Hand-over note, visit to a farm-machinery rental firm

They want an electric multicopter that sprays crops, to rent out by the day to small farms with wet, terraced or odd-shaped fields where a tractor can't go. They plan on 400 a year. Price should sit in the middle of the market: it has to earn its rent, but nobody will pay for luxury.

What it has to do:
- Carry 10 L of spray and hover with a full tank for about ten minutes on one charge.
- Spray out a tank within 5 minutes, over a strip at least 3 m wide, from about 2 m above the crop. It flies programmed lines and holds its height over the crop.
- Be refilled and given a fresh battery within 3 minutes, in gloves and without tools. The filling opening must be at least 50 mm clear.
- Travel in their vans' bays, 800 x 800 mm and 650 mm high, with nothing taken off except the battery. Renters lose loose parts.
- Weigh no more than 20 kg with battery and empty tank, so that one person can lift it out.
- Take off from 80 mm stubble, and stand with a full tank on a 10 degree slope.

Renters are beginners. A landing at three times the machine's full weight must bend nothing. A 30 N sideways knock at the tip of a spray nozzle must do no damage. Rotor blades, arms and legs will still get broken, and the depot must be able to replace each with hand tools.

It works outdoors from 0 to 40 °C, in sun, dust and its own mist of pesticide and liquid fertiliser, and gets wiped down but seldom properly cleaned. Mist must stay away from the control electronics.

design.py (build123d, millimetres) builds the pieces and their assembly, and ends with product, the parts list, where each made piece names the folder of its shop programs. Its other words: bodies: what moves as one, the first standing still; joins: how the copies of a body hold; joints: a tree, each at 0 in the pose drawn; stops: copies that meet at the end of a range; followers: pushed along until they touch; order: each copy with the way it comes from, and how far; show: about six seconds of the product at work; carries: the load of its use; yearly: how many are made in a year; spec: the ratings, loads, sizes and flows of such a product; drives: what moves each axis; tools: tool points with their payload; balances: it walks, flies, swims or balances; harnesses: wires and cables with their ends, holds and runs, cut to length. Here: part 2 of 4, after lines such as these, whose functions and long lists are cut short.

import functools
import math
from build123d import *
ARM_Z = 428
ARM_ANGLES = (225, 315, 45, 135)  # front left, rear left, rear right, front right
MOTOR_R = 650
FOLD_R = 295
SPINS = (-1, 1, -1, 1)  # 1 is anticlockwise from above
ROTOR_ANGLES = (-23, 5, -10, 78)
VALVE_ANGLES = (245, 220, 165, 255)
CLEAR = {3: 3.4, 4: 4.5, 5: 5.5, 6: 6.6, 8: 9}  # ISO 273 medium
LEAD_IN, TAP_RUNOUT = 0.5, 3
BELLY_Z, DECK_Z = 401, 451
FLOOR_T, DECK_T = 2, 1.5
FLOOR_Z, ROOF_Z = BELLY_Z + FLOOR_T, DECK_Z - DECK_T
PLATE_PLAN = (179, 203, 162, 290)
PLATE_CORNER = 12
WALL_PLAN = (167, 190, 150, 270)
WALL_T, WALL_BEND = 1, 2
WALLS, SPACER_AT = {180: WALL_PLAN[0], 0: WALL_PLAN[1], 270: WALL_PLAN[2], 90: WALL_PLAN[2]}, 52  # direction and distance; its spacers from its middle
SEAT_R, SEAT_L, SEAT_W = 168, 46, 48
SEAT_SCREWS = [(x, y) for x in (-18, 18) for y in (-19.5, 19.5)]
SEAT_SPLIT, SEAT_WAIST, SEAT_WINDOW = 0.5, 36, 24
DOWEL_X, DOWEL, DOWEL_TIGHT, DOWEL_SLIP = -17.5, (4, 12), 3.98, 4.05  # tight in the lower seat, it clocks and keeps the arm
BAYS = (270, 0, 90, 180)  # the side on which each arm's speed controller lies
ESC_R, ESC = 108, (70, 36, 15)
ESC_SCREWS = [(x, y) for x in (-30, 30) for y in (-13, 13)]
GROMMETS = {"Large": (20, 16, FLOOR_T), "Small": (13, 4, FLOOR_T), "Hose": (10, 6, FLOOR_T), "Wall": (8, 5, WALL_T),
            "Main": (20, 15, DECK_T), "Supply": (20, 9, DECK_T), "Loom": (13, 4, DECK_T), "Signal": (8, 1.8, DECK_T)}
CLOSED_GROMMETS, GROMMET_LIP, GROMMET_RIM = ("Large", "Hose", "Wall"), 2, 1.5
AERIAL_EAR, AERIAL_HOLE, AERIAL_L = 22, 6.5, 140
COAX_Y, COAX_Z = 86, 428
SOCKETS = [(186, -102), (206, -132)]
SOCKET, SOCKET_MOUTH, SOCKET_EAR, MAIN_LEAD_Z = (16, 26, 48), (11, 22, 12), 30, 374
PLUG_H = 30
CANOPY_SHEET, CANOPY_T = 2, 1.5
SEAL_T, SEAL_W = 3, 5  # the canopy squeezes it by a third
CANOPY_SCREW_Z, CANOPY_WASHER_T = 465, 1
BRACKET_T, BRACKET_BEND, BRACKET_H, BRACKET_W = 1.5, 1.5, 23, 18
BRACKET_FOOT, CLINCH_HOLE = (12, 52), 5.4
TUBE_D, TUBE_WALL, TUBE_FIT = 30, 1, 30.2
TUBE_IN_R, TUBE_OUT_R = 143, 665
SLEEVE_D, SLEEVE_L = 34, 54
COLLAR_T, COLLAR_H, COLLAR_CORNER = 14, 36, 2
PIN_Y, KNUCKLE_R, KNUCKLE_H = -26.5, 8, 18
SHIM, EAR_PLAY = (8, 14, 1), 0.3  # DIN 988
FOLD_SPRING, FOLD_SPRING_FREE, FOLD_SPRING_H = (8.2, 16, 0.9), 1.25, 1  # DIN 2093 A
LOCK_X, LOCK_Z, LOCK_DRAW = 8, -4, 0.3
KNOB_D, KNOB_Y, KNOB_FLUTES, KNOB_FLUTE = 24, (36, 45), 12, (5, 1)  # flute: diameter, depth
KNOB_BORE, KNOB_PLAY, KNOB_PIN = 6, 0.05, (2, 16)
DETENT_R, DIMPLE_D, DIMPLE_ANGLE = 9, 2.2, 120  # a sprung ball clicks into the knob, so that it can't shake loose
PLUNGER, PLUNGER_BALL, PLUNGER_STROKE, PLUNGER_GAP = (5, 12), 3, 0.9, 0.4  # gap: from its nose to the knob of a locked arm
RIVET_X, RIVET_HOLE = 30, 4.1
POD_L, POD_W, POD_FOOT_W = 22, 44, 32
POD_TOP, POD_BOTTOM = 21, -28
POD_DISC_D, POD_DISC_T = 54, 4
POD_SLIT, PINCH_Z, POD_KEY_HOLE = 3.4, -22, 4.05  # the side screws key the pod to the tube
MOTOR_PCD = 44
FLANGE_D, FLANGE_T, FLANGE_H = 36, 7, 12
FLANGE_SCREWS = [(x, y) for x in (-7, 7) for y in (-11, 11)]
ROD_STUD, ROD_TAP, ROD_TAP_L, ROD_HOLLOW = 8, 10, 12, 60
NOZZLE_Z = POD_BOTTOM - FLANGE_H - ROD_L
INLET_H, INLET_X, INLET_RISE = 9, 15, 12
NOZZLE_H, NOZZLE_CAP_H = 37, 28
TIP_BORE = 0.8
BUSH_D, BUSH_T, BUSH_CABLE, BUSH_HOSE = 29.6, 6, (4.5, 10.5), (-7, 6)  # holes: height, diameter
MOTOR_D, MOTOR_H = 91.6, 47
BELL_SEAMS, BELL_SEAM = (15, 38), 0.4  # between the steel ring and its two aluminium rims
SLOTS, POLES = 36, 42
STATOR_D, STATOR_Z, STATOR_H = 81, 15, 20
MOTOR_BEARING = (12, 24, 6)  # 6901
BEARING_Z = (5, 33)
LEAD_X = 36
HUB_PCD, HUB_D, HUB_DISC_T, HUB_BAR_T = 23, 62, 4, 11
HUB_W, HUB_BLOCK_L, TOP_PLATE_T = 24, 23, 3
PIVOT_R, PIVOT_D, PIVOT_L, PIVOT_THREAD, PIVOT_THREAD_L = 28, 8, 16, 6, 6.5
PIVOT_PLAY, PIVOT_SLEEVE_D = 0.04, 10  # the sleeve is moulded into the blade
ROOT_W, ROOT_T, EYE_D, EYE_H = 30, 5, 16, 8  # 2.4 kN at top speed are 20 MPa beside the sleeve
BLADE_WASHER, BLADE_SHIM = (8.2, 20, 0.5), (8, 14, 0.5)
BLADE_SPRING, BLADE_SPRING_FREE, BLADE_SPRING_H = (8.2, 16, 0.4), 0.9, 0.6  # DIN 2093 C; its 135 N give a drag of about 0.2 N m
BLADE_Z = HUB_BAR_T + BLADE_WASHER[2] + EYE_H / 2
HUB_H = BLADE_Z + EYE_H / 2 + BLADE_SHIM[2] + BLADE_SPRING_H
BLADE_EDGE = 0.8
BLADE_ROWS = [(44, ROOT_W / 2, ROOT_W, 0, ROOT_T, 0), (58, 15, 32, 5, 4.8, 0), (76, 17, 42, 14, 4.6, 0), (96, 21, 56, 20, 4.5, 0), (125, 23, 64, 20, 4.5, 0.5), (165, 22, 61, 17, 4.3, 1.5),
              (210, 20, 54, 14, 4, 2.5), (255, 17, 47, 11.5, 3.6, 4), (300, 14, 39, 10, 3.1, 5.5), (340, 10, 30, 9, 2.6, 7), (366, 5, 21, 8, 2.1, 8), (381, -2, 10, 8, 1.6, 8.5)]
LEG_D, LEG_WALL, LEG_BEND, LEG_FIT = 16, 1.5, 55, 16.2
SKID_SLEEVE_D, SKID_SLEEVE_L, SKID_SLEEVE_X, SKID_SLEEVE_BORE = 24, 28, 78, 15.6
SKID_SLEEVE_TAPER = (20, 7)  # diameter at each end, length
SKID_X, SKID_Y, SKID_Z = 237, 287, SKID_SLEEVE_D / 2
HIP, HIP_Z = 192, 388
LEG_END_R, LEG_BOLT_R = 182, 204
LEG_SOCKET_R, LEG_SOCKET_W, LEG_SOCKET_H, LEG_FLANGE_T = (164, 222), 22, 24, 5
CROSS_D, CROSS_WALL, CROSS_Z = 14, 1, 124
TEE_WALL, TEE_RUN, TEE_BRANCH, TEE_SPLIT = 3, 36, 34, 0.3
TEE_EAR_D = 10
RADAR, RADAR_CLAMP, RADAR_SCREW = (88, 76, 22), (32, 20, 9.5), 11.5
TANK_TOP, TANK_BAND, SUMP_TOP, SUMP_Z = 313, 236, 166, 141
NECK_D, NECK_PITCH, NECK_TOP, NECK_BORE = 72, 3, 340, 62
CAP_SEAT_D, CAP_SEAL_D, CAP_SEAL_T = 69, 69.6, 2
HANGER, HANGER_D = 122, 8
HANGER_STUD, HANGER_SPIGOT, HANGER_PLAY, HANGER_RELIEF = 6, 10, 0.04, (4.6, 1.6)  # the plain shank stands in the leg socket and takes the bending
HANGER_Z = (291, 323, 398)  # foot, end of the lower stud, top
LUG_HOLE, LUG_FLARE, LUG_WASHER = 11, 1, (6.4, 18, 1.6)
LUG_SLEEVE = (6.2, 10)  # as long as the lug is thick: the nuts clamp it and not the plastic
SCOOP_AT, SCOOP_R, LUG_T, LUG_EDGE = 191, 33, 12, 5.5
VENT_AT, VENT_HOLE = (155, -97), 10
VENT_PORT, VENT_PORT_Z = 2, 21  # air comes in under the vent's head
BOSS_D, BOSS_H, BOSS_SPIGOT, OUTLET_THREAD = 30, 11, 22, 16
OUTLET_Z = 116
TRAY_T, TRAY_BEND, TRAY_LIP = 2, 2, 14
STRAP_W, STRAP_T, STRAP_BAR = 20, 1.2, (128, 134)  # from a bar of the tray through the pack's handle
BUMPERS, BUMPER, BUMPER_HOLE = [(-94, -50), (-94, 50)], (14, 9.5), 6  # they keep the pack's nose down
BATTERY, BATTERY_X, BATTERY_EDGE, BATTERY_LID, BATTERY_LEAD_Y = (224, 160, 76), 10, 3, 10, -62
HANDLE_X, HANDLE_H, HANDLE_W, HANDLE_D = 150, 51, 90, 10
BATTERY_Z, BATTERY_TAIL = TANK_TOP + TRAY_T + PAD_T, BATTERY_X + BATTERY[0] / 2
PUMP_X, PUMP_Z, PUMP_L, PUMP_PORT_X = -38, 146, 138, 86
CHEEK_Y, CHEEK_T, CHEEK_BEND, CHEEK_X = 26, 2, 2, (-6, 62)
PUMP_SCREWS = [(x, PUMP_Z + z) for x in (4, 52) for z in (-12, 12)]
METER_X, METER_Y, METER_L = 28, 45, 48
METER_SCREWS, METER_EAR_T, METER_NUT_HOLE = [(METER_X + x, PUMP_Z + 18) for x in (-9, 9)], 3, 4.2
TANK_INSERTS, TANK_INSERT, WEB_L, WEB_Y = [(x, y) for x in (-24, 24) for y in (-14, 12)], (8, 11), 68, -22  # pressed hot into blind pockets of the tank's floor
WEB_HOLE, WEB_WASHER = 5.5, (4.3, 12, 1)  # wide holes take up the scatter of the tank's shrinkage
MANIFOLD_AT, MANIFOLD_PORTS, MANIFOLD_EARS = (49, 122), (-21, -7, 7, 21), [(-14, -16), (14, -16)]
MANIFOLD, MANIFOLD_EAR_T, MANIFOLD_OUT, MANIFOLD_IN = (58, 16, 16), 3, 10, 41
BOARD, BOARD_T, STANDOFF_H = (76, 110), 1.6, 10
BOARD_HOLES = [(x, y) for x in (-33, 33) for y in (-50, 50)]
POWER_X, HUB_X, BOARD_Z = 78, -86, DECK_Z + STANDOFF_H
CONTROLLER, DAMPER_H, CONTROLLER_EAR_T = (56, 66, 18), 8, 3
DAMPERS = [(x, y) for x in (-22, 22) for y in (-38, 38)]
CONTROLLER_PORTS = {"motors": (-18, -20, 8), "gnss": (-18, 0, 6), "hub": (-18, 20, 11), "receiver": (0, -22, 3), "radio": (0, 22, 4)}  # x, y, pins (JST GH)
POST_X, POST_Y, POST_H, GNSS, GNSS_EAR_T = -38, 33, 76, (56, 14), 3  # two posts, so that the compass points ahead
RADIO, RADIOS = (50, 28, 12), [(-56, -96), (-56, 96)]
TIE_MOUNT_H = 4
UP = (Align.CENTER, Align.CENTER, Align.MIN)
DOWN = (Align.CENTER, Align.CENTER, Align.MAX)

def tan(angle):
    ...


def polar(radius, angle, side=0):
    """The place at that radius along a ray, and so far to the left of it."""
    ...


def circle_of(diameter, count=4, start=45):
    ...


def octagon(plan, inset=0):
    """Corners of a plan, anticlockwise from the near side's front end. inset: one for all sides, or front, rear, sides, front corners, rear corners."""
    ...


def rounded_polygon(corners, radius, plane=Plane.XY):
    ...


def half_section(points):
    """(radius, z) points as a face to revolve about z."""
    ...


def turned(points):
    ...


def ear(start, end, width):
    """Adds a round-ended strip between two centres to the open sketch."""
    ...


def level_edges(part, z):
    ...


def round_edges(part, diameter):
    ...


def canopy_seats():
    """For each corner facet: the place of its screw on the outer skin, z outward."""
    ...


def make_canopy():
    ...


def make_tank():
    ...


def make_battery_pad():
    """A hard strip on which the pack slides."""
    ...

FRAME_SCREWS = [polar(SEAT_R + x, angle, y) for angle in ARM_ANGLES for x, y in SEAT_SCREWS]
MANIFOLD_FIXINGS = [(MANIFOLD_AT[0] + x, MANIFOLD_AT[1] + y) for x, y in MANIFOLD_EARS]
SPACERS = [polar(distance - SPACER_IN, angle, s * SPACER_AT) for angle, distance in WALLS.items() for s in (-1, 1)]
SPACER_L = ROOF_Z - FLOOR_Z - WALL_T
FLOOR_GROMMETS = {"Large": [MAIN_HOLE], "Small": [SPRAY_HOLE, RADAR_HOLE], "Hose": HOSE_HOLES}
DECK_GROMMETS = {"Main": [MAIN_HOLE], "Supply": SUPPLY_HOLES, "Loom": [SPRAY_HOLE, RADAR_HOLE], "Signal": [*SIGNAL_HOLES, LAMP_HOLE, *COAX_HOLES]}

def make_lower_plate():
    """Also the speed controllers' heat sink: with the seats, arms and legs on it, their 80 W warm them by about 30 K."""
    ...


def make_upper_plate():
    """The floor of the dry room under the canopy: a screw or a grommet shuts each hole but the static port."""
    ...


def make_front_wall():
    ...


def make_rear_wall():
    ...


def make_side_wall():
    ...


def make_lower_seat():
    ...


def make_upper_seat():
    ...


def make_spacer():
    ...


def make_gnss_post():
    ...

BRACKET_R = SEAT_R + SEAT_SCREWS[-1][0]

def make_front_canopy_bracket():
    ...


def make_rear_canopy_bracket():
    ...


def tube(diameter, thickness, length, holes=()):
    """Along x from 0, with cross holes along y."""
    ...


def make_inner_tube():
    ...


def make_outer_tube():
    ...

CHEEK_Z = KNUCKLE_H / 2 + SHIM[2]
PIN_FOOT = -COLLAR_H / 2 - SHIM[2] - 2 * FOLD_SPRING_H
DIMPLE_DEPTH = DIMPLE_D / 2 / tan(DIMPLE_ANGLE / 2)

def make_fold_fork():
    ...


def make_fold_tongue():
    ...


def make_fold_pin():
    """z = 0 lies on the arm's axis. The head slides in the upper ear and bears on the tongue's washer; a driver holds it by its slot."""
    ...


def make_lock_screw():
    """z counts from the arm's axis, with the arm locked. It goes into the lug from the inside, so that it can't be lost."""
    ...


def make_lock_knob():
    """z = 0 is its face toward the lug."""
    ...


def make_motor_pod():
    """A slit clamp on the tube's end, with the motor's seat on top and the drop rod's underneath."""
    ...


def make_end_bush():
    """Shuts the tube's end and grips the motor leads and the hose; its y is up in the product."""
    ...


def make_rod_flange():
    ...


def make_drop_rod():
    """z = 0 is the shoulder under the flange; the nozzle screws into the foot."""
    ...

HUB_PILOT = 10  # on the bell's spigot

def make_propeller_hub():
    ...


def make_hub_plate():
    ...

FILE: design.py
def blade_point(row, hand, along, above):
    """In the section of that row: along is the share of the chord from the leading edge, above the height over the chord line."""
    radius, ahead, chord, angle, _, rise = row
    y, z = polar(ahead - along * chord, angle, above)
    return (radius - PIVOT_R, hand * y, z + rise)


def blade_section(row, hand):
    """An aerofoil with blunt edges; toward the root it fills out to the flat grip."""
    thickness, full = row[4], max(0, 1 - (row[0] - BLADE_ROWS[0][0]) / 32)
    shares = (0, 0.04, 0.12, 0.3, 0.5, 0.75, 1)
    swell = (0, 0.4, 0.76, 1, 0.9, 0.53, 0)
    edge = BLADE_EDGE + full * (thickness - BLADE_EDGE)
    upper = [blade_point(row, hand, s, edge / 2 + 0.8 * k * (thickness - edge)) for s, k in zip(shares, swell)]
    lower = [blade_point(row, hand, s, -edge / 2 - 0.2 * k * (thickness - edge)) for s, k in zip(shares, swell)]
    sides = [Edge.make_spline([Vector(p) for p in points], parameters=list(shares)) for points in (upper, lower)]
    return Face(Wire([sides[0], Edge.make_line(upper[-1], lower[-1]), sides[1], Edge.make_line(lower[0], upper[0])]))


def blade(hand):
    """The pivot is the z axis and the blade points along x; hand 1 lifts when it turns anticlockwise."""
    with BuildPart() as piece:
        loft([blade_section(row, hand) for row in BLADE_ROWS])
        with BuildSketch():
            Circle(ROOT_W / 2)
            Rectangle(BLADE_ROWS[0][0] - PIVOT_R, ROOT_W, align=(Align.MIN, Align.CENTER))
        extrude(amount=ROOT_T / 2, both=True)
        Cylinder(EYE_D / 2, EYE_H)
        Hole(PIVOT_SLEEVE_D / 2)
    return piece.part


def make_blade_ccw():
    return blade(1)


def make_blade_cw():
    return blade(-1)


# ---------------------------------------------------------------- landing gear

LEG_END = LEG_END_R / math.sqrt(2)
LOOP_HALF = [(LEG_END, -LEG_END, HIP_Z), (HIP, -HIP, HIP_Z), (SKID_X, -SKID_Y, SKID_Z)]
LOOP_CORNERS = [(-x, y, z) for x, y, z in LOOP_HALF] + LOOP_HALF[::-1]
LEG_UP = (Vector(LOOP_HALF[1]) - Vector(LOOP_HALF[2])).normalized()
TEE_AT = Vector(LOOP_HALF[2]) + LEG_UP * ((CROSS_Z - SKID_Z) / LEG_UP.Z)
TEE_ANGLE = math.degrees(math.asin(LEG_UP.Y))  # of the branch, from square to the leg
CROSS_L = round(-2 * TEE_AT.Y - LEG_D / math.cos(math.radians(TEE_ANGLE)) - CROSS_D * tan(TEE_ANGLE) - 0.1, 1)  # its ends butt on the legs
TEE_EAR_X = LEG_D / 2 + TEE_WALL + 4
TEE_EARS = [(-TEE_EAR_X, 0)] + [(TEE_EAR_X, TEE_EAR_X * tan(TEE_ANGLE) + s * (CROSS_D / 2 + TEE_WALL + 4) / math.cos(math.radians(TEE_ANGLE))) for s in (-1, 1)]


def make_landing_loop():
    """The near loop, in the product's frame."""
    with BuildPart() as loop:
        with BuildLine() as path:
            corners, start = [Vector(p) for p in LOOP_CORNERS], Vector(LOOP_CORNERS[0])
            for before, corner, after in zip(corners, corners[1:], corners[2:]):
                way_in, way_out = (corner - before).normalized(), (after - corner).normalized()
                reach = LEG_BEND * tan(way_in.get_angle(way_out) / 2)
                Line(start, corner - way_in * reach)
                start = corner + way_out * reach
                TangentArc(corner - way_in * reach, start, tangent=way_in)
            Line(start, corners[-1])
        with BuildSketch(Plane(corners[0], z_dir=corners[1] - corners[0])):
            Circle(LEG_D / 2)
            Circle(LEG_D / 2 - LEG_WALL, mode=Mode.SUBTRACT)
        sweep(path=path.wire())
        with Locations(*[Rot(0, 0, angle) * Pos(LEG_BOLT_R, 0, HIP_Z) * Rot(90, 0, 0) for angle in ARM_ANGLES[:2]]):
            Hole(CLEAR[4] / 2, LEG_D)
    return loop.part


HANGER_X, HANGER_SEAT = HANGER * math.sqrt(2) - SEAT_R, BELLY_Z - LEG_SOCKET_H + HANGER_SPIGOT


def make_leg_socket():
    """z = 0 lies on the lower plate, under the middle of the seat. It takes the loop's end, and a tank hanger from below."""
    inner, outer = (r - SEAT_R for r in LEG_SOCKET_R)
    axis = HIP_Z - BELLY_Z
    with BuildPart() as socket:
        with BuildSketch() as flange:
            RectangleRounded(SEAT_L, SEAT_W, 4)
            with Locations(((inner + outer) / 2, 0)):
                barrel = RectangleRounded(outer - inner, LEG_SOCKET_W, 2)
            fillet([v for v in flange.vertices() if abs(v.X - SEAT_L / 2) + abs(abs(v.Y) - LEG_SOCKET_W / 2) < 1e-3], 6)
        extrude(amount=-LEG_FLANGE_T)
        extrude(barrel, -LEG_SOCKET_H)
        with Locations(Pos(outer, 0, axis) * Rot(0, 90, 0)):
            Hole(LEG_FIT / 2, LEG_SOCKET_R[1] - LEG_END_R)
        chamfer(round_edges(socket, LEG_FIT).sort_by(Axis.X)[-1], LEAD_IN)
        with Locations(Pos(LEG_BOLT_R - SEAT_R, 0, axis) * Rot(90, 0, 0), *[Pos(x, y) for x, y in SEAT_SCREWS]):
            Hole(CLEAR[4] / 2)
        with Locations((HANGER_X, 0, -LEG_SOCKET_H)):
            Hole(HANGER_D / 2, HANGER_SPIGOT)
            Hole(HANGER_STUD / 2)
    return socket.part


def make_tank_hanger():
    """A stud at each end; z = 0 is the shoulder that seats in the leg socket."""
    foot, low, top = (z - HANGER_SEAT for z in HANGER_Z)
    shank, stud, neck, relief = (HANGER_D - HANGER_PLAY) / 2, HANGER_STUD / 2, HANGER_RELIEF[0] / 2, HANGER_RELIEF[1]
    with BuildPart() as hanger:
        revolve(half_section([(0, foot), (stud, foot), (stud, low - relief), (neck, low - relief), (neck, low), (shank, low), (shank, 0), (neck, 0), (neck, relief), (stud, relief),
                              (stud, top), (0, top)]), Axis.Z)
        chamfer(level_edges(hanger, foot) + level_edges(hanger, top), LEAD_IN)
    return hanger.part


def make_cross_tube():
    return tube(CROSS_D, CROSS_WALL, CROSS_L)


def tee_pipes(wall, longer=0):
    """The run along y and the branch, so much larger than the tubes, with drafted ends."""
    with BuildPart() as pipes:
        for angle, diameter, length in ((90, LEG_D, TEE_RUN / 2), (270, LEG_D, TEE_RUN / 2), (TEE_ANGLE, CROSS_D, TEE_BRANCH)):
            with BuildPart():
                with BuildSketch(Plane((0, 0, 0), x_dir=(0, 0, -1), z_dir=(*polar(1, angle), 0))):
                    Circle(diameter / 2 + wall)
                extrude(amount=length + longer + 1)
                split(bisect_by=Plane((*polar(length + longer, angle), 0), z_dir=(*polar(-1, angle), -tan(5))))
    return pipes.part


def make_tee_half_a():
    """Half of a tee clamp; z = 0 holds both tubes' axes."""
    with BuildPart() as half:
        add(tee_pipes(TEE_WALL))
        split(bisect_by=Plane.XY.offset(TEE_SPLIT))
        with BuildSketch(Plane.XY.offset(TEE_SPLIT)):
            for x, y in TEE_EARS:
                ear((0, 0), (x, y), TEE_EAR_D)
        extrude(amount=TEE_WALL)
        add(tee_pipes(0, 1), mode=Mode.SUBTRACT)
        with Locations(*TEE_EARS):
            Hole(CLEAR[3] / 2)
    return half.part


def make_tee_half_b():
    with BuildPart() as half:
        mirror(make_tee_half_a(), Plane.XY)
    return half.part


def make_skid_sleeve():
    with BuildPart() as sleeve:
        end, crown = (SKID_SLEEVE_TAPER[0] / 2, SKID_SLEEVE_L / 2), (SKID_SLEEVE_D / 2, SKID_SLEEVE_L / 2 - SKID_SLEEVE_TAPER[1])
        upper = [crown, end, (0, SKID_SLEEVE_L / 2)]
        revolve(half_section(upper + [(r, -z) for r, z in upper[::-1]]), Axis.Z)
        fillet(round_edges(sleeve, SKID_SLEEVE_D), 12)
        fillet(round_edges(sleeve, SKID_SLEEVE_TAPER[0]), 1)
        Hole(SKID_SLEEVE_BORE / 2)
    return sleeve.part


def make_radar_clamp():
    """Half a clamp; the cross tube lies along y."""
    with BuildPart() as clamp:
        with BuildSketch(Plane.XY.offset(SEAT_SPLIT)):
            RectangleRounded(*RADAR_CLAMP[:2], 3)
        extrude(amount=RADAR_CLAMP[2] - SEAT_SPLIT)
        with Locations(Rot(90, 0, 0)):
            Hole(CROSS_D / 2)
        with Locations((-RADAR_SCREW, 0), (RADAR_SCREW, 0)):
            Hole(CLEAR[3] / 2)
    return clamp.part


# ---------------------------------------------------------------- boards

BOARD_CORNER, BOARD_HOLE = 4, 3.2
TERMINALS, TERMINAL, RING_LUG_T = [(14, -20), (14, -40)], (11, 11, 8), 1.5  # plus and minus: the main leads are bolted on from above
TERMINAL_PINS, TERMINAL_PIN, TERMINAL_HOLE = (4.435, 4.435, 3, 3), 1.6, 1.85


def bare_board():
    with BuildPart() as board:
        with BuildSketch():
            RectangleRounded(*BOARD, BOARD_CORNER)
            with Locations(*BOARD_HOLES):
                Circle(BOARD_HOLE / 2, mode=Mode.SUBTRACT)
        extrude(amount=BOARD_T)
    return board.part


def make_power_board():
    with BuildPart() as board:
        add(bare_board())
        with Locations(*TERMINALS), GridLocations(*TERMINAL_PINS):
            Hole(TERMINAL_HOLE / 2)
    return board.part


def make_hub_board():
    return bare_board()


# ---------------------------------------------------------------- standard parts

CAP_HEADS = {3: (5.5, 3, 2.5), 4: (7, 4, 3)}  # ISO 4762: head, height, key
BUTTON_HEADS = {3: (5.7, 1.65, 2), 4: (7.6, 2.2, 2.5), 5: (9.5, 2.75, 3)}  # ISO 7380
NUTS = {3: (5.5, 2.4, 4), 4: (7, 3.2, 5), 6: (10, 5.2, 7), 8: (13, 6.8, 8)}  # ISO 4032: across flats, height; ISO 10511: height


def make_screw(size, length, button=True):
    head, height, key = (BUTTON_HEADS if button else CAP_HEADS)[size]
    with BuildPart() as screw:
        Cylinder(head / 2, height, align=UP)
        fillet(level_edges(screw, height), height * (0.85 if button else 0.1))
        Cylinder(size / 2, length, align=DOWN)
        with BuildSketch(Plane.XY.offset(height)):
            RegularPolygon(key / 2, 6, major_radius=False)
        extrude(amount=-0.55 * height, mode=Mode.SUBTRACT)
    return screw.part


def hexagon(flats, height, bore, collar=0):
    with BuildPart() as nut:
        with BuildSketch():
            RegularPolygon(flats / 2, 6, major_radius=False)
        extrude(amount=height)
        if collar:
            Cylinder(0.46 * flats, collar, align=UP)
        Hole(bore / 2)
    return nut.part


def make_nut(size, locking=False):
    return hexagon(*NUTS[size][:2], size, NUTS[size][2] * locking)


def make_ring(bore, outside, thickness):
    with BuildPart() as ring:
        Cylinder(outside / 2, thickness, align=UP)
        Hole(bore / 2)
    return ring.part


def make_disc_spring(bore, outside, thickness, height):
    """As fitted: the outer edge stands on z = 0."""
    return turned([(outside / 2, 0), (outside / 2, thickness), (bore / 2, height), (bore / 2, height - thickness)])


def make_blade_bolt():
    with BuildPart() as bolt:
        Cylinder(6, 3, align=UP)
        chamfer(level_edges(bolt, 3), LEAD_IN)
        Cylinder((PIVOT_D - PIVOT_PLAY) / 2, PIVOT_L, align=DOWN)
        Cylinder(PIVOT_THREAD / 2, PIVOT_L + PIVOT_THREAD_L, align=DOWN)
        with BuildSketch(Plane.XY.offset(3)):
            RegularPolygon(2, 6, major_radius=False)
        extrude(amount=-2.5, mode=Mode.SUBTRACT)
    return bolt.part


def make_dowel():
    with BuildPart() as pin:
        Cylinder(DOWEL[0] / 2, DOWEL[1], align=UP)
        chamfer(round_edges(pin, DOWEL[0]), 0.4)
    return pin.part


def make_spring_pin():
    diameter, length = KNOB_PIN
    with BuildPart() as pin:
        Cylinder(diameter / 2, length)
        chamfer(round_edges(pin, diameter), 0.2)
        Hole(0.3 * diameter)
        Box(0.3, diameter, length, align=(Align.CENTER, Align.MIN, Align.CENTER), mode=Mode.SUBTRACT)
    return pin.part


def make_plunger_body():
    """z = 0 is its nose, whose rolled lip keeps the ball."""
    (diameter, length), ball = PLUNGER, PLUNGER_BALL / 2
    with BuildPart() as body:
        revolve(half_section([(0, -length), (diameter / 2, -length), (diameter / 2, 0), (ball - 0.04, 0), (ball - 0.04, -0.2), (ball + 0.05, -0.2), (ball + 0.05, -7), (0, -7)]), Axis.Z)
        chamfer(round_edges(body, diameter), 0.4)
        with Locations((0, 0, -length)):
            Box(diameter, 0.8, 0.9, align=UP, mode=Mode.SUBTRACT)
    return body.part


def make_plunger_ball():
    with BuildPart() as ball:
        Sphere(PLUNGER_BALL / 2)
    return ball.part


def make_clinch_nut(size, hole, outside, height):
    return turned([(size / 2, -0.9), (hole / 2, -0.9), (hole / 2, 0), (outside / 2, 0), (outside / 2, height), (size / 2, height)])


def make_rivet():
    return turned([(1, 1.2), (1, -5), (2, -5), (2.6, -4.4), (2.6, -3.8), (2, -3.2), (2, 0), (4, 0), (4, 0.3), (2.6, 1.1)])


def make_grommet(size):
    hole, bore, panel = GROMMETS[size]
    with BuildPart() as grommet:
        with Locations((0, 0, -GROMMET_LIP), (0, 0, panel)):
            Cylinder(hole / 2 + min(GROMMET_RIM, hole / 8), GROMMET_LIP, align=UP)
        Cylinder(hole / 2, panel, align=UP)
        Hole(bore / 2)
        chamfer(level_edges(grommet, -GROMMET_LIP) + level_edges(grommet, panel + GROMMET_LIP), 0.8)
    return grommet.part


def make_edge_bush():
    """Covers the tube's edge where the leads and the hose slide in."""
    r = TUBE_D / 2 - TUBE_WALL - 0.1
    return turned([(r - 0.3, -2), (TUBE_D / 2, -2), (TUBE_D / 2, 0), (r, 0), (r, 5), (r - 0.8, 5), (r - 1.2, 4), (r - 1.2, -1)])


def make_tank_insert():
    """Knurled, and shut at its far end; z = 0 is flush with the tank."""
    r, length = TANK_INSERT[0] / 2 + 0.04, TANK_INSERT[1]
    return turned([(2, 0), (r, 0), (r, length), (0, length), (0, length - 1.5), (2, length - 1.5)])


def make_bumper():
    """z = 0 lies on the belly; its barbed stem is pulled through the plate."""
    stem = BUMPER_HOLE / 2
    with BuildPart() as bumper:
        revolve(half_section([(0, -BUMPER[1]), (BUMPER[0] / 2, -BUMPER[1]), (BUMPER[0] / 2, 0), (stem, 0), (stem, FLOOR_T), (stem + 1.2, FLOOR_T), (stem - 1, FLOOR_T + 3), (0, FLOOR_T + 3)]), Axis.Z)
        fillet(level_edges(bumper, -BUMPER[1]), 6)
    return bumper.part


def make_power_terminal():
    with BuildPart() as terminal:
        Box(*TERMINAL, align=UP)
        with Locations((0, 0, TERMINAL[2])):
            Hole(5 / 2, TERMINAL[2] - 0.5)
        with GridLocations(*TERMINAL_PINS):
            Cylinder(TERMINAL_PIN / 2, BOARD_T + 1, align=DOWN)
    return terminal.part


def make_tie_mount():
    with BuildPart() as mount:
        Box(13, 13, 1, align=UP)
        Box(8, 5, TIE_MOUNT_H, align=UP)
        with Locations((0, 0, 1)):
            Box(4, 5, 1.8, align=UP, mode=Mode.SUBTRACT)
    return mount.part


def make_canopy_seal():
    with BuildPart() as seal:
        with BuildSketch():
            add(rounded_polygon(octagon(PLATE_PLAN, 0.5), PLATE_CORNER))
            add(rounded_polygon(octagon(PLATE_PLAN, 0.5 + SEAL_W), PLATE_CORNER - SEAL_W), mode=Mode.SUBTRACT)
        extrude(amount=SEAL_T)
    return seal.part


def make_battery_strap():
    """Round the tray's bar and the pack's handle; z = 0 is the tray's underside."""
    handle = Vector(HANDLE_X, BATTERY_Z + HANDLE_H - TANK_TOP)

    def touch(corner, side):
        away = Vector(corner) - handle
        return handle + away.normalized().rotate(Axis.Z, side * math.degrees(math.acos(HANDLE_D / 2 / away.length))) * (HANDLE_D / 2)

    bar = [(STRAP_BAR[0], TRAY_T), (STRAP_BAR[0], 0), (STRAP_BAR[1], 0)]
    with BuildPart() as strap:
        with BuildSketch(Plane.XZ):
            with BuildLine():
                legs = Polyline(touch(bar[0], -1), *bar, touch(bar[-1], 1))
                ThreePointArc(legs @ 1, handle + (0, HANDLE_D / 2), legs @ 0)
            inside = make_face()
            offset(amount=STRAP_T)
            add(inside, mode=Mode.SUBTRACT)
        extrude(amount=STRAP_W / 2, both=True)
    return strap.part


# ---------------------------------------------------------------- bought units

def make_motor_base():
    with BuildPart() as base:
        Cylinder(POD_DISC_D / 2, 8, align=UP)
        with BuildSketch(Plane.XY.offset(5)):  # guard rim with drain openings
            Circle(MOTOR_D / 2 - 0.5)
            with PolarLocations(LEAD_X, 11, 30, 330):
                Circle(6, mode=Mode.SUBTRACT)
        extrude(amount=3)
        Cylinder(16, BEARING_Z[1] + MOTOR_BEARING[2], align=UP)
        with Locations((0, 0, STATOR_Z)):  # the stator's seat
            Cylinder(28, STATOR_H, align=UP)
            with PolarLocations(21.5, 10):
                Cylinder(5, STATOR_H, align=UP, mode=Mode.SUBTRACT)
        with Locations((LEAD_X, 0, 5)):  # lead outlet
            Box(12, 15, 9, align=DOWN)
        Hole(MOTOR_BEARING[1] / 2 - 1.5)
        Hole(MOTOR_BEARING[1] / 2, BEARING_Z[0] + MOTOR_BEARING[2])
        with Locations((0, 0, BEARING_Z[1] + MOTOR_BEARING[2])):
            Hole(MOTOR_BEARING[1] / 2, MOTOR_BEARING[2])
        with Locations(*circle_of(MOTOR_PCD)):
            Hole(4 / 2, 8)
    return base.part


def make_motor_stator():
    with BuildPart() as stator:
        with BuildSketch(Plane.XY.offset(STATOR_Z)):
            Circle(STATOR_D / 2)
            Circle(STATOR_D / 2 - 1.2, mode=Mode.SUBTRACT)
            with PolarLocations(STATOR_D / 2, SLOTS, 180 / SLOTS):
                Rectangle(4, 1.6, mode=Mode.SUBTRACT)
            Circle(31)
            Circle(28, mode=Mode.SUBTRACT)
            with PolarLocations(35, SLOTS):
                Rectangle(9.4, 2.4)
        extrude(amount=STATOR_H)
        with Locations((0, 0, STATOR_Z + STATOR_H / 2)), PolarLocations(35.2, SLOTS):  # coils
            Box(7.2, 5, STATOR_H + 6)
    return stator.part


def make_motor_magnets():
    with BuildPart() as ring:
        with BuildSketch(Plane.XY.offset(STATOR_Z)):
            Circle(MOTOR_D / 2 - 1)
            Circle(MOTOR_D / 2 - 2.6, mode=Mode.SUBTRACT)
            with PolarLocations(STATOR_D / 2 + 0.5, POLES):
                Rectangle(2.6, 4.8, align=(Align.MIN, Align.CENTER))
        extrude(amount=STATOR_H)
    return ring.part


def make_motor_bell():
    r, shaft, shoulder = MOTOR_D / 2, MOTOR_BEARING[0] / 2, BEARING_Z[1] + MOTOR_BEARING[2]
    groove, pilot = BEARING_Z[0], HUB_PILOT / 2 - 0.03
    with BuildPart() as bell:
        revolve(half_section([(0, 2), (shaft, 2), (shaft, groove - 1), (shaft - 0.25, groove - 1), (shaft - 0.25, groove), (shaft, groove), (shaft, shoulder), (shaft + 1.5, shoulder),
                              (shaft + 1.5, shoulder + 1), (16, shoulder + 1), (18, shoulder + 3), (r - 1, shoulder + 1), (r - 1, 9), (r, 9), (r, MOTOR_H - 5), (r - 2, MOTOR_H - 3),
                              (HUB_D / 2 + 1, MOTOR_H), (pilot, MOTOR_H), (pilot, MOTOR_H + 3), (pilot - 1, MOTOR_H + 4), (0, MOTOR_H + 4)]), Axis.Z)
        for z in BELL_SEAMS:
            revolve(half_section([(r, z - BELL_SEAM), (r, z + BELL_SEAM), (r - BELL_SEAM, z)]), Axis.Z, mode=Mode.SUBTRACT)
        with Locations(*[(x, y, MOTOR_H) for x, y in circle_of(HUB_PCD)]):
            Hole(3 / 2, 7)
        with Locations((0, 0, MOTOR_H)), PolarLocations(38, 12):  # cooling holes
            Hole(3.5, 8)
    return bell.part


def make_nozzle_inlet():
    """A banjo ring with a 6 mm push-in socket that points up; z = 0 lies on the rod's foot."""
    with BuildPart() as inlet:
        Cylinder(10, INLET_H, align=DOWN)
        with BuildSketch():
            ear((0, 0), (INLET_X, 0), 10)
        extrude(amount=1.5 - INLET_H)
        Hole(ROD_TAP / 2)
        with Locations((INLET_X, 0, 3 - INLET_H)):
            Cylinder(5, INLET_RISE + INLET_H - 3, align=UP)
            Cylinder(1.6, INLET_RISE + INLET_H, align=UP, mode=Mode.SUBTRACT)
        with Locations(Pos(0, 0, -INLET_H / 2) * Rot(0, 90, 0)):
            Cylinder(1.5, INLET_X, align=UP, mode=Mode.SUBTRACT)
        with Locations((0, 0, -INLET_H / 2)):
            Cylinder(7, 4, mode=Mode.SUBTRACT)
    return inlet.part


def make_nozzle_body():
    """With the anti-drip valve toward +x."""
    with BuildPart() as body:
        revolve(half_section([(0, 10), (0, -2), (2, -2), (2, -NOZZLE_H - 12), (8, -NOZZLE_H - 12), (8, -NOZZLE_H), (10, -NOZZLE_H), (10, -INLET_H), (ROD_TAP / 2, -INLET_H), (ROD_TAP / 2, 10)]), Axis.Z)
        with Locations(Pos(0, 0, -22) * Rot(0, 90, 0)):
            add(turned([(0, 4), (9, 4), (11, 12), (12, 19), (14, 19), (14, 28), (12, 30), (5, 30), (4, 33), (0, 33)]))
        with Locations(Pos(0, 0, -INLET_H / 2) * Rot(0, 90, 0)):
            Hole(1.5, 6)
    return body.part


def make_nozzle_cap():
    """Screw cap with two wings, round the fan tip."""
    with BuildPart() as cap:
        revolve(half_section([(8, 0), (8, -12), (2, -12), (TIP_BORE / 2, -22), (TIP_BORE / 2, -24), (5, -24), (6, -19), (13, -19), (13, -NOZZLE_CAP_H), (15, -NOZZLE_CAP_H), (17, -NOZZLE_CAP_H + 4),
                              (17, -17), (15.5, -16), (15.5, -14), (17, -13), (17, -2), (15, 0)]), Axis.Z)
        with Locations((0, 17, -2), (0, -17, -2)):
            Cylinder(3, 21, align=DOWN)
    return cap.part


def make_speed_controller():
    """Potted in an aluminium case that lies on the frame's floor, on thermal paste; the phases leave at -x."""
    with BuildPart() as case:
        with BuildSketch():
            RectangleRounded(*ESC[:2], 3)
        extrude(amount=ESC[2])
        with Locations(*ESC_SCREWS):
            Hole(3 / 2, 7)
    return case.part


def gh_socket(pins):
    """Mouth of a JST GH socket, its row along y."""
    return (4.6, 1.25 * pins + 1.7, 3.2)


def make_flight_controller():
    with BuildPart() as case:
        with BuildSketch():
            RectangleRounded(*CONTROLLER[:2], 4)
        extrude(amount=CONTROLLER[2])
        chamfer(level_edges(case, CONTROLLER[2]), 1.5)
        with BuildSketch():
            for x, y in DAMPERS:
                ear((x, 0), (x, y), 9)
        extrude(amount=CONTROLLER_EAR_T)
        with Locations(*DAMPERS):
            Hole(CLEAR[3] / 2)
        for x, y, pins in CONTROLLER_PORTS.values():
            with Locations((x, y, CONTROLLER[2])):
                Box(*gh_socket(pins), align=DOWN, mode=Mode.SUBTRACT)
    return case.part


def make_damper():
    return turned([(1.5, 0), (4.5, 0), (4.5, 2), (3.8, 4), (4.5, 6), (4.5, DAMPER_H), (1.5, DAMPER_H), (1.5, 4.4), (0, 4.4), (0, 3.6), (1.5, 3.6)])


def make_gnss_receiver():
    with BuildPart() as puck:
        Cylinder(GNSS[0] / 2, GNSS[1], align=UP)
        fillet(level_edges(puck, GNSS[1]), 6)
        with BuildSketch():
            ear((0, -POST_Y), (0, POST_Y), 10)
        extrude(amount=GNSS_EAR_T)
        with Locations((0, -POST_Y), (0, POST_Y)):
            Hole(CLEAR[4] / 2)
    return puck.part


def make_radio():
    with BuildPart() as case:
        with BuildSketch():
            RectangleRounded(*RADIO[:2], 3)
        extrude(amount=RADIO[2])
        chamfer(level_edges(case, RADIO[2]), 1)
    return case.part


AERIAL_STUD = 10


def make_aerial():
    return turned([(0, AERIAL_STUD), (0, -AERIAL_L), (2, -AERIAL_L), (3, -82), (5.5, -58), (5.5, -24), (4.8, -23), (4.8, -20), (6, -19), (6, 0), (3, 0), (3, AERIAL_STUD)])


LAMP_STUD = 12


def make_status_lamp():
    with BuildPart() as lamp:
        Cylinder(8 / 2, LAMP_STUD, align=UP)
        Cylinder(6.5, 3, align=DOWN)
        Cylinder(4, 14, align=DOWN)
        with Locations(Pos(-18, 0, -11) * Rot(0, 104, 0)):
            add(turned([(0, 0), (4, 0), (5.5, 3), (6, 24), (9, 27), (9, 40), (6, 44), (0, 45)]))
    return lamp.part


def make_battery_socket():
    """Two sockets with 8 mm contacts (EC8) in parallel, moulded onto one pair of leads; z = 0 lies on the plate, the mouths point down."""
    with BuildPart() as socket:
        with BuildSketch():
            with Locations(*SOCKETS):
                RectangleRounded(*SOCKET[:2], 4)
        extrude(amount=-SOCKET[2])
        with BuildSketch():
            ear(*SOCKETS, 12)
        extrude(amount=-10)
        with Locations(*[(x, y, -SOCKET[2]) for x, y in SOCKETS]):
            Box(*SOCKET_MOUTH, align=UP, mode=Mode.SUBTRACT)
        with Locations(*SOCKETS):
            Hole(3 / 2, 11)
    return socket.part


def make_battery_plug():
    with BuildPart() as plug:
        with BuildSketch():
            RectangleRounded(SOCKET[0] - 2, SOCKET[1] - 1, 4)
        extrude(amount=-PLUG_H)
        Box(SOCKET_MOUTH[0] + 0.04, SOCKET_MOUTH[1] + 0.04, SOCKET_MOUTH[2], align=UP)  # tight in its socket
        with Locations(*[(s * (SOCKET[0] / 2 - 1), 0, -z) for s in (-1, 1) for z in (6, 10, 14)]):  # grip
            Box(1.6, 12, 1.6, mode=Mode.SUBTRACT)
    return plug.part


def make_battery():
    with BuildPart() as pack:
        with BuildSketch():
            RectangleRounded(*BATTERY[:2], 8)
        extrude(amount=BATTERY[2])
        fillet(level_edges(pack, 0) + level_edges(pack, BATTERY[2]), BATTERY_EDGE)
        with BuildSketch(Plane.XY.offset(BATTERY[2] - BATTERY_LID)):  # the lid's seam
            Rectangle(*BATTERY[:2])
            RectangleRounded(BATTERY[0] - 2, BATTERY[1] - 2, 7, mode=Mode.SUBTRACT)
        extrude(amount=0.6, both=True, mode=Mode.SUBTRACT)
        with BuildSketch(*[Plane.YZ.offset(s * (BATTERY[0] / 2 - 16)) for s in (-1, 1)]):  # seams of the end caps
            with Locations((0, BATTERY[2] / 2)):
                Rectangle(BATTERY[1] + 2, BATTERY[2] + 2)
                RectangleRounded(BATTERY[1] - 2, BATTERY[2] - 2, 3, mode=Mode.SUBTRACT)
        extrude(amount=0.6, both=True, mode=Mode.SUBTRACT)
        root, grip = BATTERY[0] / 2, HANDLE_X - BATTERY_X
        with BuildLine(Plane.XY.offset(HANDLE_H)) as handle:
            FilletPolyline((root, -HANDLE_W / 2), (grip, -HANDLE_W / 2), (grip, HANDLE_W / 2), (root, HANDLE_W / 2), radius=HANDLE_D)
        with BuildSketch(Plane.YZ.offset(root)), Locations((-HANDLE_W / 2, HANDLE_H)):
            Circle(HANDLE_D / 2)
        sweep(path=handle.line)
    return pack.part


def make_radar():
    """z = 0 is its back; it looks down."""
    with BuildPart() as radar:
        with BuildSketch():
            RectangleRounded(*RADAR[:2], 14)
        extrude(amount=-RADAR[2])
        chamfer(level_edges(radar, -RADAR[2]), 9)
        fillet(level_edges(radar, 0), 3)
        with Locations((-RADAR_SCREW, 0), (RADAR_SCREW, 0)):
            Hole(3 / 2, 7)
    return radar.part


PUMP_INLET_Y = -40


def make_pump_body():
    """Motor can, eccentric housing and valve head along x; it stands in the product's x and y, with z = 0 on its axis."""
    head = PUMP_PORT_X - PUMP_X - 18
    with BuildPart() as pump:
        with Locations(Pos(PUMP_X, 0) * Rot(0, 90, 0)):
            add(turned([(0, 0), (17, 0), (19, 2), (19, 68), (22, 72), (22, head), (24, head), (24, PUMP_L - 4), (20, PUMP_L), (0, PUMP_L)]))
            add(turned([(0, head - 4), (14.5, head - 4), (14.5, 74), (2.55, 74), (2.55, 66), (14.5, 66), (14.5, 8), (2.55, 8), (2.55, 0), (0, 0)]), mode=Mode.SUBTRACT)
        with Locations(*[Pos(x, CHEEK_Y, z - PUMP_Z) * Rot(90, 0, 0) for x, z in PUMP_SCREWS]):  # feet
            Cylinder(4, 13, align=UP)
            Hole(3 / 2, 7)
        with Locations(Pos(PUMP_PORT_X, METER_Y + 7) * Rot(90, 0, 0)):  # ports
            Cylinder(8, METER_Y + 7 - PUMP_INLET_Y - 10, align=UP)
        with Locations(Pos(PUMP_PORT_X, METER_Y) * Rot(0, -90, 0)):
            Cylinder(6.5, 14, align=UP)
            Cylinder(2.9, 14, align=UP, mode=Mode.SUBTRACT)
        with Locations(Pos(PUMP_PORT_X, METER_Y + 4) * Rot(90, 0, 0)):
            Cylinder(3.5, METER_Y + 4 - PUMP_INLET_Y, align=UP, mode=Mode.SUBTRACT)
    return pump.part


def make_pump_rotor():
    """Magnet rotor, shaft and 1 mm eccentric, along z."""
    with BuildPart() as rotor:
        revolve(half_section([(0, 2.1), (2.5, 2.1), (2.5, 8.1), (6, 8.1), (6, 18), (14, 18), (14, 58), (5, 58), (5, 65.9), (2.5, 65.9), (2.5, 92), (0, 92)]), Axis.Z)
        with Locations((1, 0, 86)):
            Cylinder(8, 8)
    return rotor.part

def make_flow_meter():
    """The water runs along x. It is pushed onto the pump's hose, and then screwed to the bracket by its two ears."""
    back, ears = Plane.XZ.offset(METER_Y - CHEEK_Y - CHEEK_T), [(x - METER_X, z - PUMP_Z) for x, z in METER_SCREWS]
    with BuildPart() as meter:
        with BuildSketch(back):
            for place in ears:
                ear((0, 0), place, 8)
            with Locations(*ears):
                Circle(CLEAR[3] / 2, mode=Mode.SUBTRACT)
        extrude(amount=-METER_EAR_T)
        with Locations(back):
            Cylinder(15, 28, align=DOWN)
        with Locations(Rot(0, 90, 0)):
            Cylinder(6.5, METER_L)
            Hole(3)
    return meter.part


def make_manifold():
    """z = 0 lies on its spacers; the outlets point up and the inlet to -x."""
    with BuildPart() as manifold:
        with BuildSketch():
            for x, y in MANIFOLD_EARS:
                ear((x, 0), (x, y), 11)
            with Locations(*MANIFOLD_EARS):
                Circle(CLEAR[4] / 2, mode=Mode.SUBTRACT)
        extrude(amount=-MANIFOLD_EAR_T)
        with BuildSketch():
            RectangleRounded(*MANIFOLD[:2], 1)
        extrude(amount=-MANIFOLD[2])
        gallery = MANIFOLD[2] / 2
        ports = [(Pos(x, 0, -gallery), MANIFOLD_OUT + gallery, 5.2, 2) for x in MANIFOLD_PORTS]
        ports.append((Pos(MANIFOLD_PORTS[-1] + 3, 0, -gallery) * Rot(0, -90, 0), MANIFOLD_PORTS[-1] + 3 + MANIFOLD_IN, 6.5, 3))
        for mode in (Mode.ADD, Mode.SUBTRACT):
            for place, length, outside, bore in ports:
                with Locations(place):
                    Cylinder(outside if mode == Mode.ADD else bore, length, align=UP, mode=mode)
    return manifold.part


OUTLET_SEAL_T, OUTLET_REACH = 1.5, 12
ELBOW_Z = SUMP_Z - BOSS_H - OUTLET_SEAL_T


def make_outlet_strainer():
    """Push-in elbow with a strainer finger that stands in the sump; z = 0 is its seal face."""
    drop, r = OUTLET_Z - ELBOW_Z, OUTLET_THREAD / 2
    with BuildPart() as elbow:
        revolve(half_section([(0, drop - 11), (8, drop - 11), (11, drop - 8), (11, 0), (r, 0), (r, 14), (6.5, 15), (6.5, 36), (0, 36)]), Axis.Z)
        with BuildSketch():
            RegularPolygon(12, 6, major_radius=False)
        extrude(amount=-3)
        with Locations(Pos(0, 0, drop) * Rot(0, 90, 0)):
            Cylinder(8, OUTLET_REACH, align=UP)
            Cylinder(4, OUTLET_REACH, align=UP, mode=Mode.SUBTRACT)
        with Locations((0, 0, drop - 5)):
            Cylinder(5, 39 - drop, align=UP, mode=Mode.SUBTRACT)
        with Locations((0, 0, 24)), PolarLocations(6, 8):
            Box(4, 2, 16, mode=Mode.SUBTRACT)  # windows of the mesh
    return elbow.part


def make_hose_collar():
    return turned([(4, 0), (9, 0), (9, 6), (7.5, 6), (7.5, 7.5), (9, 7.5), (9, 10), (4, 10)])


def make_tank_vent():
    r = VENT_HOLE / 2
    with BuildPart() as vent:
        revolve(half_section([(1.5, -6), (r - 0.5, -6), (r + 0.7, -3.4), (r + 0.2, -3.4), (r + 0.2, 0), (7, 0), (7, 2), (3.5, 3), (3.5, 24), (7, 24), (7, 27), (0, 28), (0, 23), (1.5, 23)]), Axis.Z)
        with Locations(Pos(0, 0, VENT_PORT_Z) * Rot(90, 0, 0)):
            Hole(VENT_PORT / 2)
    return vent.part


# ---------------------------------------------------------------- places

FLIP = Rot(180, 0, 0)
SIDES = (Rot(90, 0, 0), Rot(-90, 0, 0))  # z toward -y, toward +y
RAYS = [Rot(0, 0, angle) for angle in ARM_ANGLES]
ARMS = [ray * Pos(0, 0, ARM_Z) for ray in RAYS]
FOLDS = [arm * Pos(FOLD_R, 0) for arm in ARMS]
PODS = [arm * Pos(MOTOR_R, 0) for arm in ARMS]
MOTORS = [pod * Pos(0, 0, POD_TOP) for pod in PODS]
ROTORS = [motor * Rot(0, 0, turn - angle) for motor, turn, angle in zip(MOTORS, ROTOR_ANGLES, ARM_ANGLES)]
HUBS = [rotor * Pos(0, 0, MOTOR_H) for rotor in ROTORS]
GRIPS = [hub * Rot(0, 0, turn) * Pos(PIVOT_R, 0) for hub in HUBS for turn in (0, 180)]
BLADES = {hand: [grip * Pos(0, 0, BLADE_Z) for k, grip in enumerate(GRIPS) if SPINS[k // 2] == hand] for hand in (1, -1)}
NOZZLES = [pod * Pos(0, 0, NOZZLE_Z) * Rot(0, 0, turn - angle) for pod, turn, angle in zip(PODS, VALVE_ANGLES, ARM_ANGLES)]
CORNERS = [(-1, -1), (1, -1), (1, 1), (-1, 1)]


def tee_place(sx, sy):
    up, inward = Vector(sx * LEG_UP.X, -sy * LEG_UP.Y, LEG_UP.Z), Vector(0, -sy, 0)
    across = (inward - up * inward.dot(up)).normalized()
    return Plane((sx * TEE_AT.X, -sy * TEE_AT.Y, CROSS_Z), x_dir=across, z_dir=across.cross(up)).location


TEES = [tee_place(*corner) for corner in CORNERS]
CONTROLLER_BAYS = [Rot(0, 0, bay) * Pos(ESC_R, 0, FLOOR_Z) for bay in BAYS]
WALL_AT = {angle: Rot(0, 0, angle + 90) * Pos(0, -distance, FLOOR_Z) for angle, distance in WALLS.items()}
RADAR_AT = Pos(TEE_AT.X, 0, CROSS_Z)
CAP_Z = NECK_TOP + CAP_SEAL_T - 0.3  # the seal is squeezed by 15%
CONTROLLER_Z = DECK_Z + DAMPER_H
MANIFOLD_SEAT = Pos(*MANIFOLD_AT, BELLY_Z - SPACER_L)
TERMINAL_TOPS = [Pos(POWER_X + x, y, BOARD_Z + BOARD_T + TERMINAL[2]) for x, y in TERMINALS]
PINS = [fold * Pos(0, PIN_Y) for fold in FOLDS]
LOCKS = [fold * Pos(LOCK_X, 0, LOCK_Z) * SIDES[1] for fold in FOLDS]
PLUNGERS = [lock * Pos(0, -DETENT_R, KNOB_Y[0] - PLUNGER_GAP) for lock in LOCKS]
BALL_Z = PLUNGER_GAP + DIMPLE_DEPTH - PLUNGER_BALL / 2 / math.sin(math.radians(DIMPLE_ANGLE / 2))  # in a dimple
WASHER_M5 = (5.3, 10, 1)  # ISO 7089

if __name__ == "__main__":
    m3x4, m3x6, m3x8, m3x12 = (make_screw(3, length) for length in (4, 6, 8, 12))
    m4x8, m4x10, m5x8, washer_m5 = make_screw(4, 8), make_screw(4, 10), make_screw(5, 8), make_ring(*WASHER_M5)
    m3x25, m3x30, m4x30, m4x40 = (make_screw(*size, False) for size in ((3, 25), (3, 30), (4, 30), (4, 40)))
    lock_m3, lock_m4, lock_m6, nut_m6 = make_nut(3, True), make_nut(4, True), make_nut(6, True), make_nut(6)
    grommets = {size: make_grommet(size) for size in GROMMETS}
    side_wall, spacer, lower_seat, upper_seat = make_side_wall(), make_spacer(), make_lower_seat(), make_upper_seat()
    front_bracket, rear_bracket = make_front_canopy_bracket(), make_rear_canopy_bracket()
    clinch_nut, meter_nut = make_clinch_nut(4, CLINCH_HOLE, 7.9, 2), make_clinch_nut(3, METER_NUT_HOLE, 6.3, 1.5)
    inner_tube, outer_tube, fork, tongue = make_inner_tube(), make_outer_tube(), make_fold_fork(), make_fold_tongue()
    fold_pin, fold_washer, fold_spring, rivet = make_fold_pin(), make_ring(*SHIM), make_disc_spring(*FOLD_SPRING, FOLD_SPRING_H), make_rivet()
    lock_screw, knob, knob_pin, plunger, ball = make_lock_screw(), make_lock_knob(), make_spring_pin(), make_plunger_body(), make_plunger_ball()
    pod, end_bush, rod_flange, drop_rod = make_motor_pod(), make_end_bush(), make_rod_flange(), make_drop_rod()
    nozzle_inlet, nozzle_body, nozzle_cap = make_nozzle_inlet(), make_nozzle_body(), make_nozzle_cap()
    motor_base, stator, magnets, bell = make_motor_base(), make_motor_stator(), make_motor_magnets(), make_motor_bell()
    inner_ring, outer_ring, circlip = make_ring(MOTOR_BEARING[0], 15.8, MOTOR_BEARING[2]), make_ring(15.9, *MOTOR_BEARING[1:]), make_ring(11.5, 15, 1)
    hub, hub_plate, blade_ccw, blade_cw = make_propeller_hub(), make_hub_plate(), make_blade_ccw(), make_blade_cw()
    blade_bolt, blade_sleeve = make_blade_bolt(), make_ring(PIVOT_D, PIVOT_SLEEVE_D, EYE_H)
    blade_washer, blade_shim, blade_spring = make_ring(*BLADE_WASHER), make_ring(*BLADE_SHIM), make_disc_spring(*BLADE_SPRING, BLADE_SPRING_H)
    loop, leg_socket, cross_tube, skid_sleeve = make_landing_loop(), make_leg_socket(), make_cross_tube(), make_skid_sleeve()
    tee_a, tee_b, radar_clamp = make_tee_half_a(), make_tee_half_b(), make_radar_clamp()
    hanger, lug_sleeve, lug_washer = make_tank_hanger(), make_ring(*LUG_SLEEVE, LUG_T), make_ring(*LUG_WASHER)
    pad, bumper, insert, collar = make_battery_pad(), make_bumper(), make_tank_insert(), make_hose_collar()
    esc, damper, radio, aerial, standoff, tie_mount = make_speed_controller(), make_damper(), make_radio(), make_aerial(), hexagon(5.5, STANDOFF_H, 3), make_tie_mount()
    plug, edge_bush, canopy_washer = make_battery_plug(), make_edge_bush(), make_ring(4.3, 12, CANOPY_WASHER_T)
    dowel, post, terminal, web_washer = make_dowel(), make_gnss_post(), make_power_terminal(), make_ring(*WEB_WASHER)
    assembly = Compound(children=[
        Pos(0, 0, BELLY_Z) * make_lower_plate(),  # Lower plate-1
        Pos(0, 0, ROOF_Z) * make_upper_plate(),  # Upper plate-1
        WALL_AT[180] * make_front_wall(),  # Front wall-1
        WALL_AT[0] * make_rear_wall(),  # Rear wall-1
        *[WALL_AT[angle] * side_wall for angle in (270, 90)],  # Side wall
        *[Pos(x, y, z) * spacer for z, places in ((FLOOR_Z + WALL_T, SPACERS), (BELLY_Z - SPACER_L, MANIFOLD_FIXINGS)) for x, y in places],  # Spacer
        *[Pos(x, y, BELLY_Z) * FLIP * m4x10 for x, y in SPACERS],  # Spacer screw, thread lock
        *[arm * Pos(SEAT_R, 0) * lower_seat for arm in ARMS],  # Lower seat
        *[ray * Pos(SEAT_R + DOWEL_X, 0, FLOOR_Z) * dowel for ray in RAYS],  # Seat dowel
        *[arm * Pos(SEAT_R, 0) * upper_seat for arm in ARMS],  # Upper seat
        *[Pos(x, y, BELLY_Z - LEG_FLANGE_T) * FLIP * m4x40 for x, y in FRAME_SCREWS],  # Seat screw, thread lock
        *[Pos(x, y, DECK_Z) * m4x10 for x, y in SPACERS + FRAME_SCREWS[0::4] + FRAME_SCREWS[1::4]],  # Deck screw, thread lock
        *[ray * Pos(BRACKET_R, 0, DECK_Z) * front_bracket for ray in RAYS[::3]],  # Front canopy bracket
        *[ray * Pos(BRACKET_R, 0, DECK_Z) * rear_bracket for ray in RAYS[1:3]],  # Rear canopy bracket
        *[Pos(x, y, DECK_Z + BRACKET_T) * m4x10 for x, y in FRAME_SCREWS[2::4] + FRAME_SCREWS[3::4]],  # Bracket screw, thread lock
        *[at * Pos(0, 0, -CANOPY_T - BRACKET_T) * FLIP * clinch_nut for at in canopy_seats()],  # Clinch nut
        Pos(0, 0, DECK_Z) * make_canopy_seal(),  # Canopy seal-1
        Location() * make_canopy(),  # Canopy-1
        *[at * canopy_washer for at in canopy_seats()],  # Canopy washer
        *[at * Pos(0, 0, CANOPY_WASHER_T) * m4x8 for at in canopy_seats()],  # Canopy screw, nylon patch
        *[Pos(x, y, BELLY_Z) * grommets["Large"] for x, y in FLOOR_GROMMETS["Large"]],  # Large grommet
        *[Pos(x, y, BELLY_Z) * grommets["Small"] for x, y in FLOOR_GROMMETS["Small"]],  # Small grommet
        *[Pos(x, y, BELLY_Z) * grommets["Hose"] for x, y in FLOOR_GROMMETS["Hose"]],  # Hose grommet
        *[Pos(x, y, ROOF_Z) * grommets["Main"] for x, y in DECK_GROMMETS["Main"]],  # Main grommet
        *[Pos(x, y, ROOF_Z) * grommets["Supply"] for x, y in DECK_GROMMETS["Supply"]],  # Supply grommet
        *[Pos(x, y, ROOF_Z) * grommets["Loom"] for x, y in DECK_GROMMETS["Loom"]],  # Loom grommet
        *[Pos(x, y, ROOF_Z) * grommets["Signal"] for x, y in DECK_GROMMETS["Signal"]],  # Signal grommet
        *[Pos(-WALL_PLAN[0], y, COAX_Z) * Rot(0, 90, 0) * grommets["Wall"] for y in (-COAX_Y, COAX_Y)],  # Wall grommet
        *[arm * Pos(TUBE_IN_R, 0) * inner_tube for arm in ARMS],  # Inner tube
        *[arm * Pos(TUBE_IN_R, 0) * Rot(0, 90, 0) * edge_bush for arm in ARMS],  # Edge bush
        *[at * fork for at in FOLDS],  # Fold fork
        *[at * Pos(-RIVET_X, 0) * side * Pos(0, 0, SLEEVE_D / 2) * rivet for at in FOLDS for side in SIDES],  # Fork rivet
        *[at * fold_pin for at in PINS],  # Fold pin
        *[at * Pos(0, 0, z) * fold_washer for at in PINS for z in (-CHEEK_Z, KNUCKLE_H / 2, -COLLAR_H / 2 - SHIM[2])],  # Fold washer
        *[at * Pos(0, 0, PIN_FOOT + FOLD_SPRING_H) * turn * fold_spring for at in PINS for turn in (Location(), FLIP)],  # Fold disc spring
        *[at * Pos(0, 0, PIN_FOOT) * FLIP * washer_m5 for at in PINS],  # Pin washer
        *[at * Pos(0, 0, PIN_FOOT - WASHER_M5[2]) * FLIP * m5x8 for at in PINS],  # Pin screw, thread lock
        *[at * lock_screw for at in LOCKS],  # Lock screw
        *[at * Pos(0, 0, KNOB_Y[0]) * knob for at in LOCKS],  # Lock knob
        *[at * Pos(0, 0, sum(KNOB_Y) / 2) * Rot(0, 90, 0) * knob_pin for at in LOCKS],  # Knob pin
        *[at * plunger for at in PLUNGERS],  # Detent plunger, thread lock
        *[at * Pos(0, 0, BALL_Z) * ball for at in PLUNGERS],  # Detent ball
        *[at * tongue for at in FOLDS],  # Fold tongue
        *[at * Pos(RIVET_X, 0) * side * Pos(0, 0, SLEEVE_D / 2) * rivet for at in FOLDS for side in SIDES],  # Tongue rivet
        *[at * Pos(COLLAR_T, 0) * outer_tube for at in FOLDS],  # Outer tube
        *[arm * Pos(TUBE_OUT_R - BUSH_T, 0) * Plane.YZ.location * end_bush for arm in ARMS],  # End bush
        *[at * pod for at in PODS],  # Motor pod
        *[at * side * Pos(0, 0, POD_W / 2) * m4x10 for at in PODS for side in SIDES],  # Pod screw, thread lock
        *[at * Pos(0, POD_FOOT_W / 2, PINCH_Z) * SIDES[1] * m4x30 for at in PODS],  # Pinch screw, thread lock
        *[at * Pos(0, 0, POD_BOTTOM) * rod_flange for at in PODS],  # Rod flange
        *[at * Pos(x, y, POD_BOTTOM - FLANGE_T) * FLIP * m3x12 for at in PODS for x, y in FLANGE_SCREWS],  # Flange screw, thread lock
        *[at * Pos(0, 0, POD_BOTTOM - FLANGE_H) * drop_rod for at in PODS],  # Drop rod
        *[at * Pos(0, 0, NOZZLE_Z) * nozzle_inlet for at in PODS],  # Nozzle inlet
        *[at * nozzle_body for at in NOZZLES],  # Nozzle body
        *[at * Pos(0, 0, -NOZZLE_H) * nozzle_cap for at in NOZZLES],  # Nozzle cap
        *[at * motor_base for at in MOTORS],  # Motor base
        *[at * stator for at in MOTORS],  # Motor stator
        *[at * Pos(0, 0, z) * outer_ring for at in MOTORS for z in BEARING_Z],  # Motor bearing outer ring
        *[at * Pos(0, 0, z) * inner_ring for at in ROTORS for z in BEARING_Z],  # Motor bearing inner ring
        *[at * Pos(0, 0, BEARING_Z[0] - 1) * circlip for at in ROTORS],  # Motor circlip
        *[at * magnets for at in ROTORS],  # Motor magnet ring
        *[at * bell for at in ROTORS],  # Motor bell
        *[at * Pos(x, y, -POD_DISC_T) * FLIP * m4x10 for at in MOTORS for x, y in circle_of(MOTOR_PCD)],  # Motor screw, thread lock
        *[at * hub for at in HUBS],  # Propeller hub
        *[at * Pos(0, 0, HUB_H) * hub_plate for at in HUBS],  # Hub plate
        *[at * Pos(x, y, HUB_H + TOP_PLATE_T) * m3x30 for at in HUBS for x, y in circle_of(HUB_PCD)],  # Hub screw, thread lock
        *[at * Pos(0, 0, BLADE_Z - EYE_H / 2) * blade_sleeve for at in GRIPS],  # Pivot sleeve
        *[at * Pos(0, 0, HUB_BAR_T) * blade_washer for at in GRIPS],  # Pivot washer
        *[at * Pos(0, 0, BLADE_Z + EYE_H / 2) * blade_shim for at in GRIPS],  # Pivot shim
        *[at * Pos(0, 0, HUB_H) * FLIP * blade_spring for at in GRIPS],  # Pivot disc spring
        *[at * Pos(0, 0, HUB_H + TOP_PLATE_T) * blade_bolt for at in GRIPS],  # Pivot bolt, thread lock
        *[at * blade_cw for at in BLADES[-1]],  # Propeller blade CW
        *[at * blade_ccw for at in BLADES[1]],  # Propeller blade CCW
        *[Rot(0, 0, turn) * loop for turn in (0, 180)],  # Landing loop
        *[Pos(sx * SKID_SLEEVE_X, sy * SKID_Y, SKID_Z) * Rot(0, 90, 0) * skid_sleeve for sx, sy in CORNERS],  # Skid sleeve
        *[ray * Pos(SEAT_R, 0, BELLY_Z) * leg_socket for ray in RAYS],  # Leg socket
        *[ray * Pos(LEG_BOLT_R, LEG_SOCKET_W / 2, HIP_Z) * SIDES[1] * m4x30 for ray in RAYS],  # Leg bolt
        *[ray * Pos(LEG_BOLT_R, -LEG_SOCKET_W / 2, HIP_Z) * SIDES[0] * lock_m4 for ray in RAYS],  # Leg nut
        *[Pos(s * TEE_AT.X, -CROSS_L / 2, CROSS_Z) * Rot(0, 0, 90) * cross_tube for s in (-1, 1)],  # Cross tube
        *[at * tee_a for at in TEES],  # Tee half A
        *[at * tee_b for at in TEES],  # Tee half B
        *[at * Pos(x, y, TEE_SPLIT + TEE_WALL) * m3x12 for at in TEES for x, y in TEE_EARS],  # Tee screw
        *[at * Pos(x, y, -TEE_SPLIT - TEE_WALL) * FLIP * Rot(0, 0, 30) * lock_m3 for at in TEES for x, y in TEE_EARS],  # Tee nut
        *[RADAR_AT * turn * radar_clamp for turn in (Location(), FLIP)],  # Radar clamp
        RADAR_AT * Pos(0, 0, -RADAR_CLAMP[2]) * make_radar(),  # Height radar-1
        *[RADAR_AT * Pos(x, 0, RADAR_CLAMP[2]) * m3x25 for x in (-RADAR_SCREW, RADAR_SCREW)],  # Radar screw, nylon patch
        Location() * make_tank(),  # Tank-1
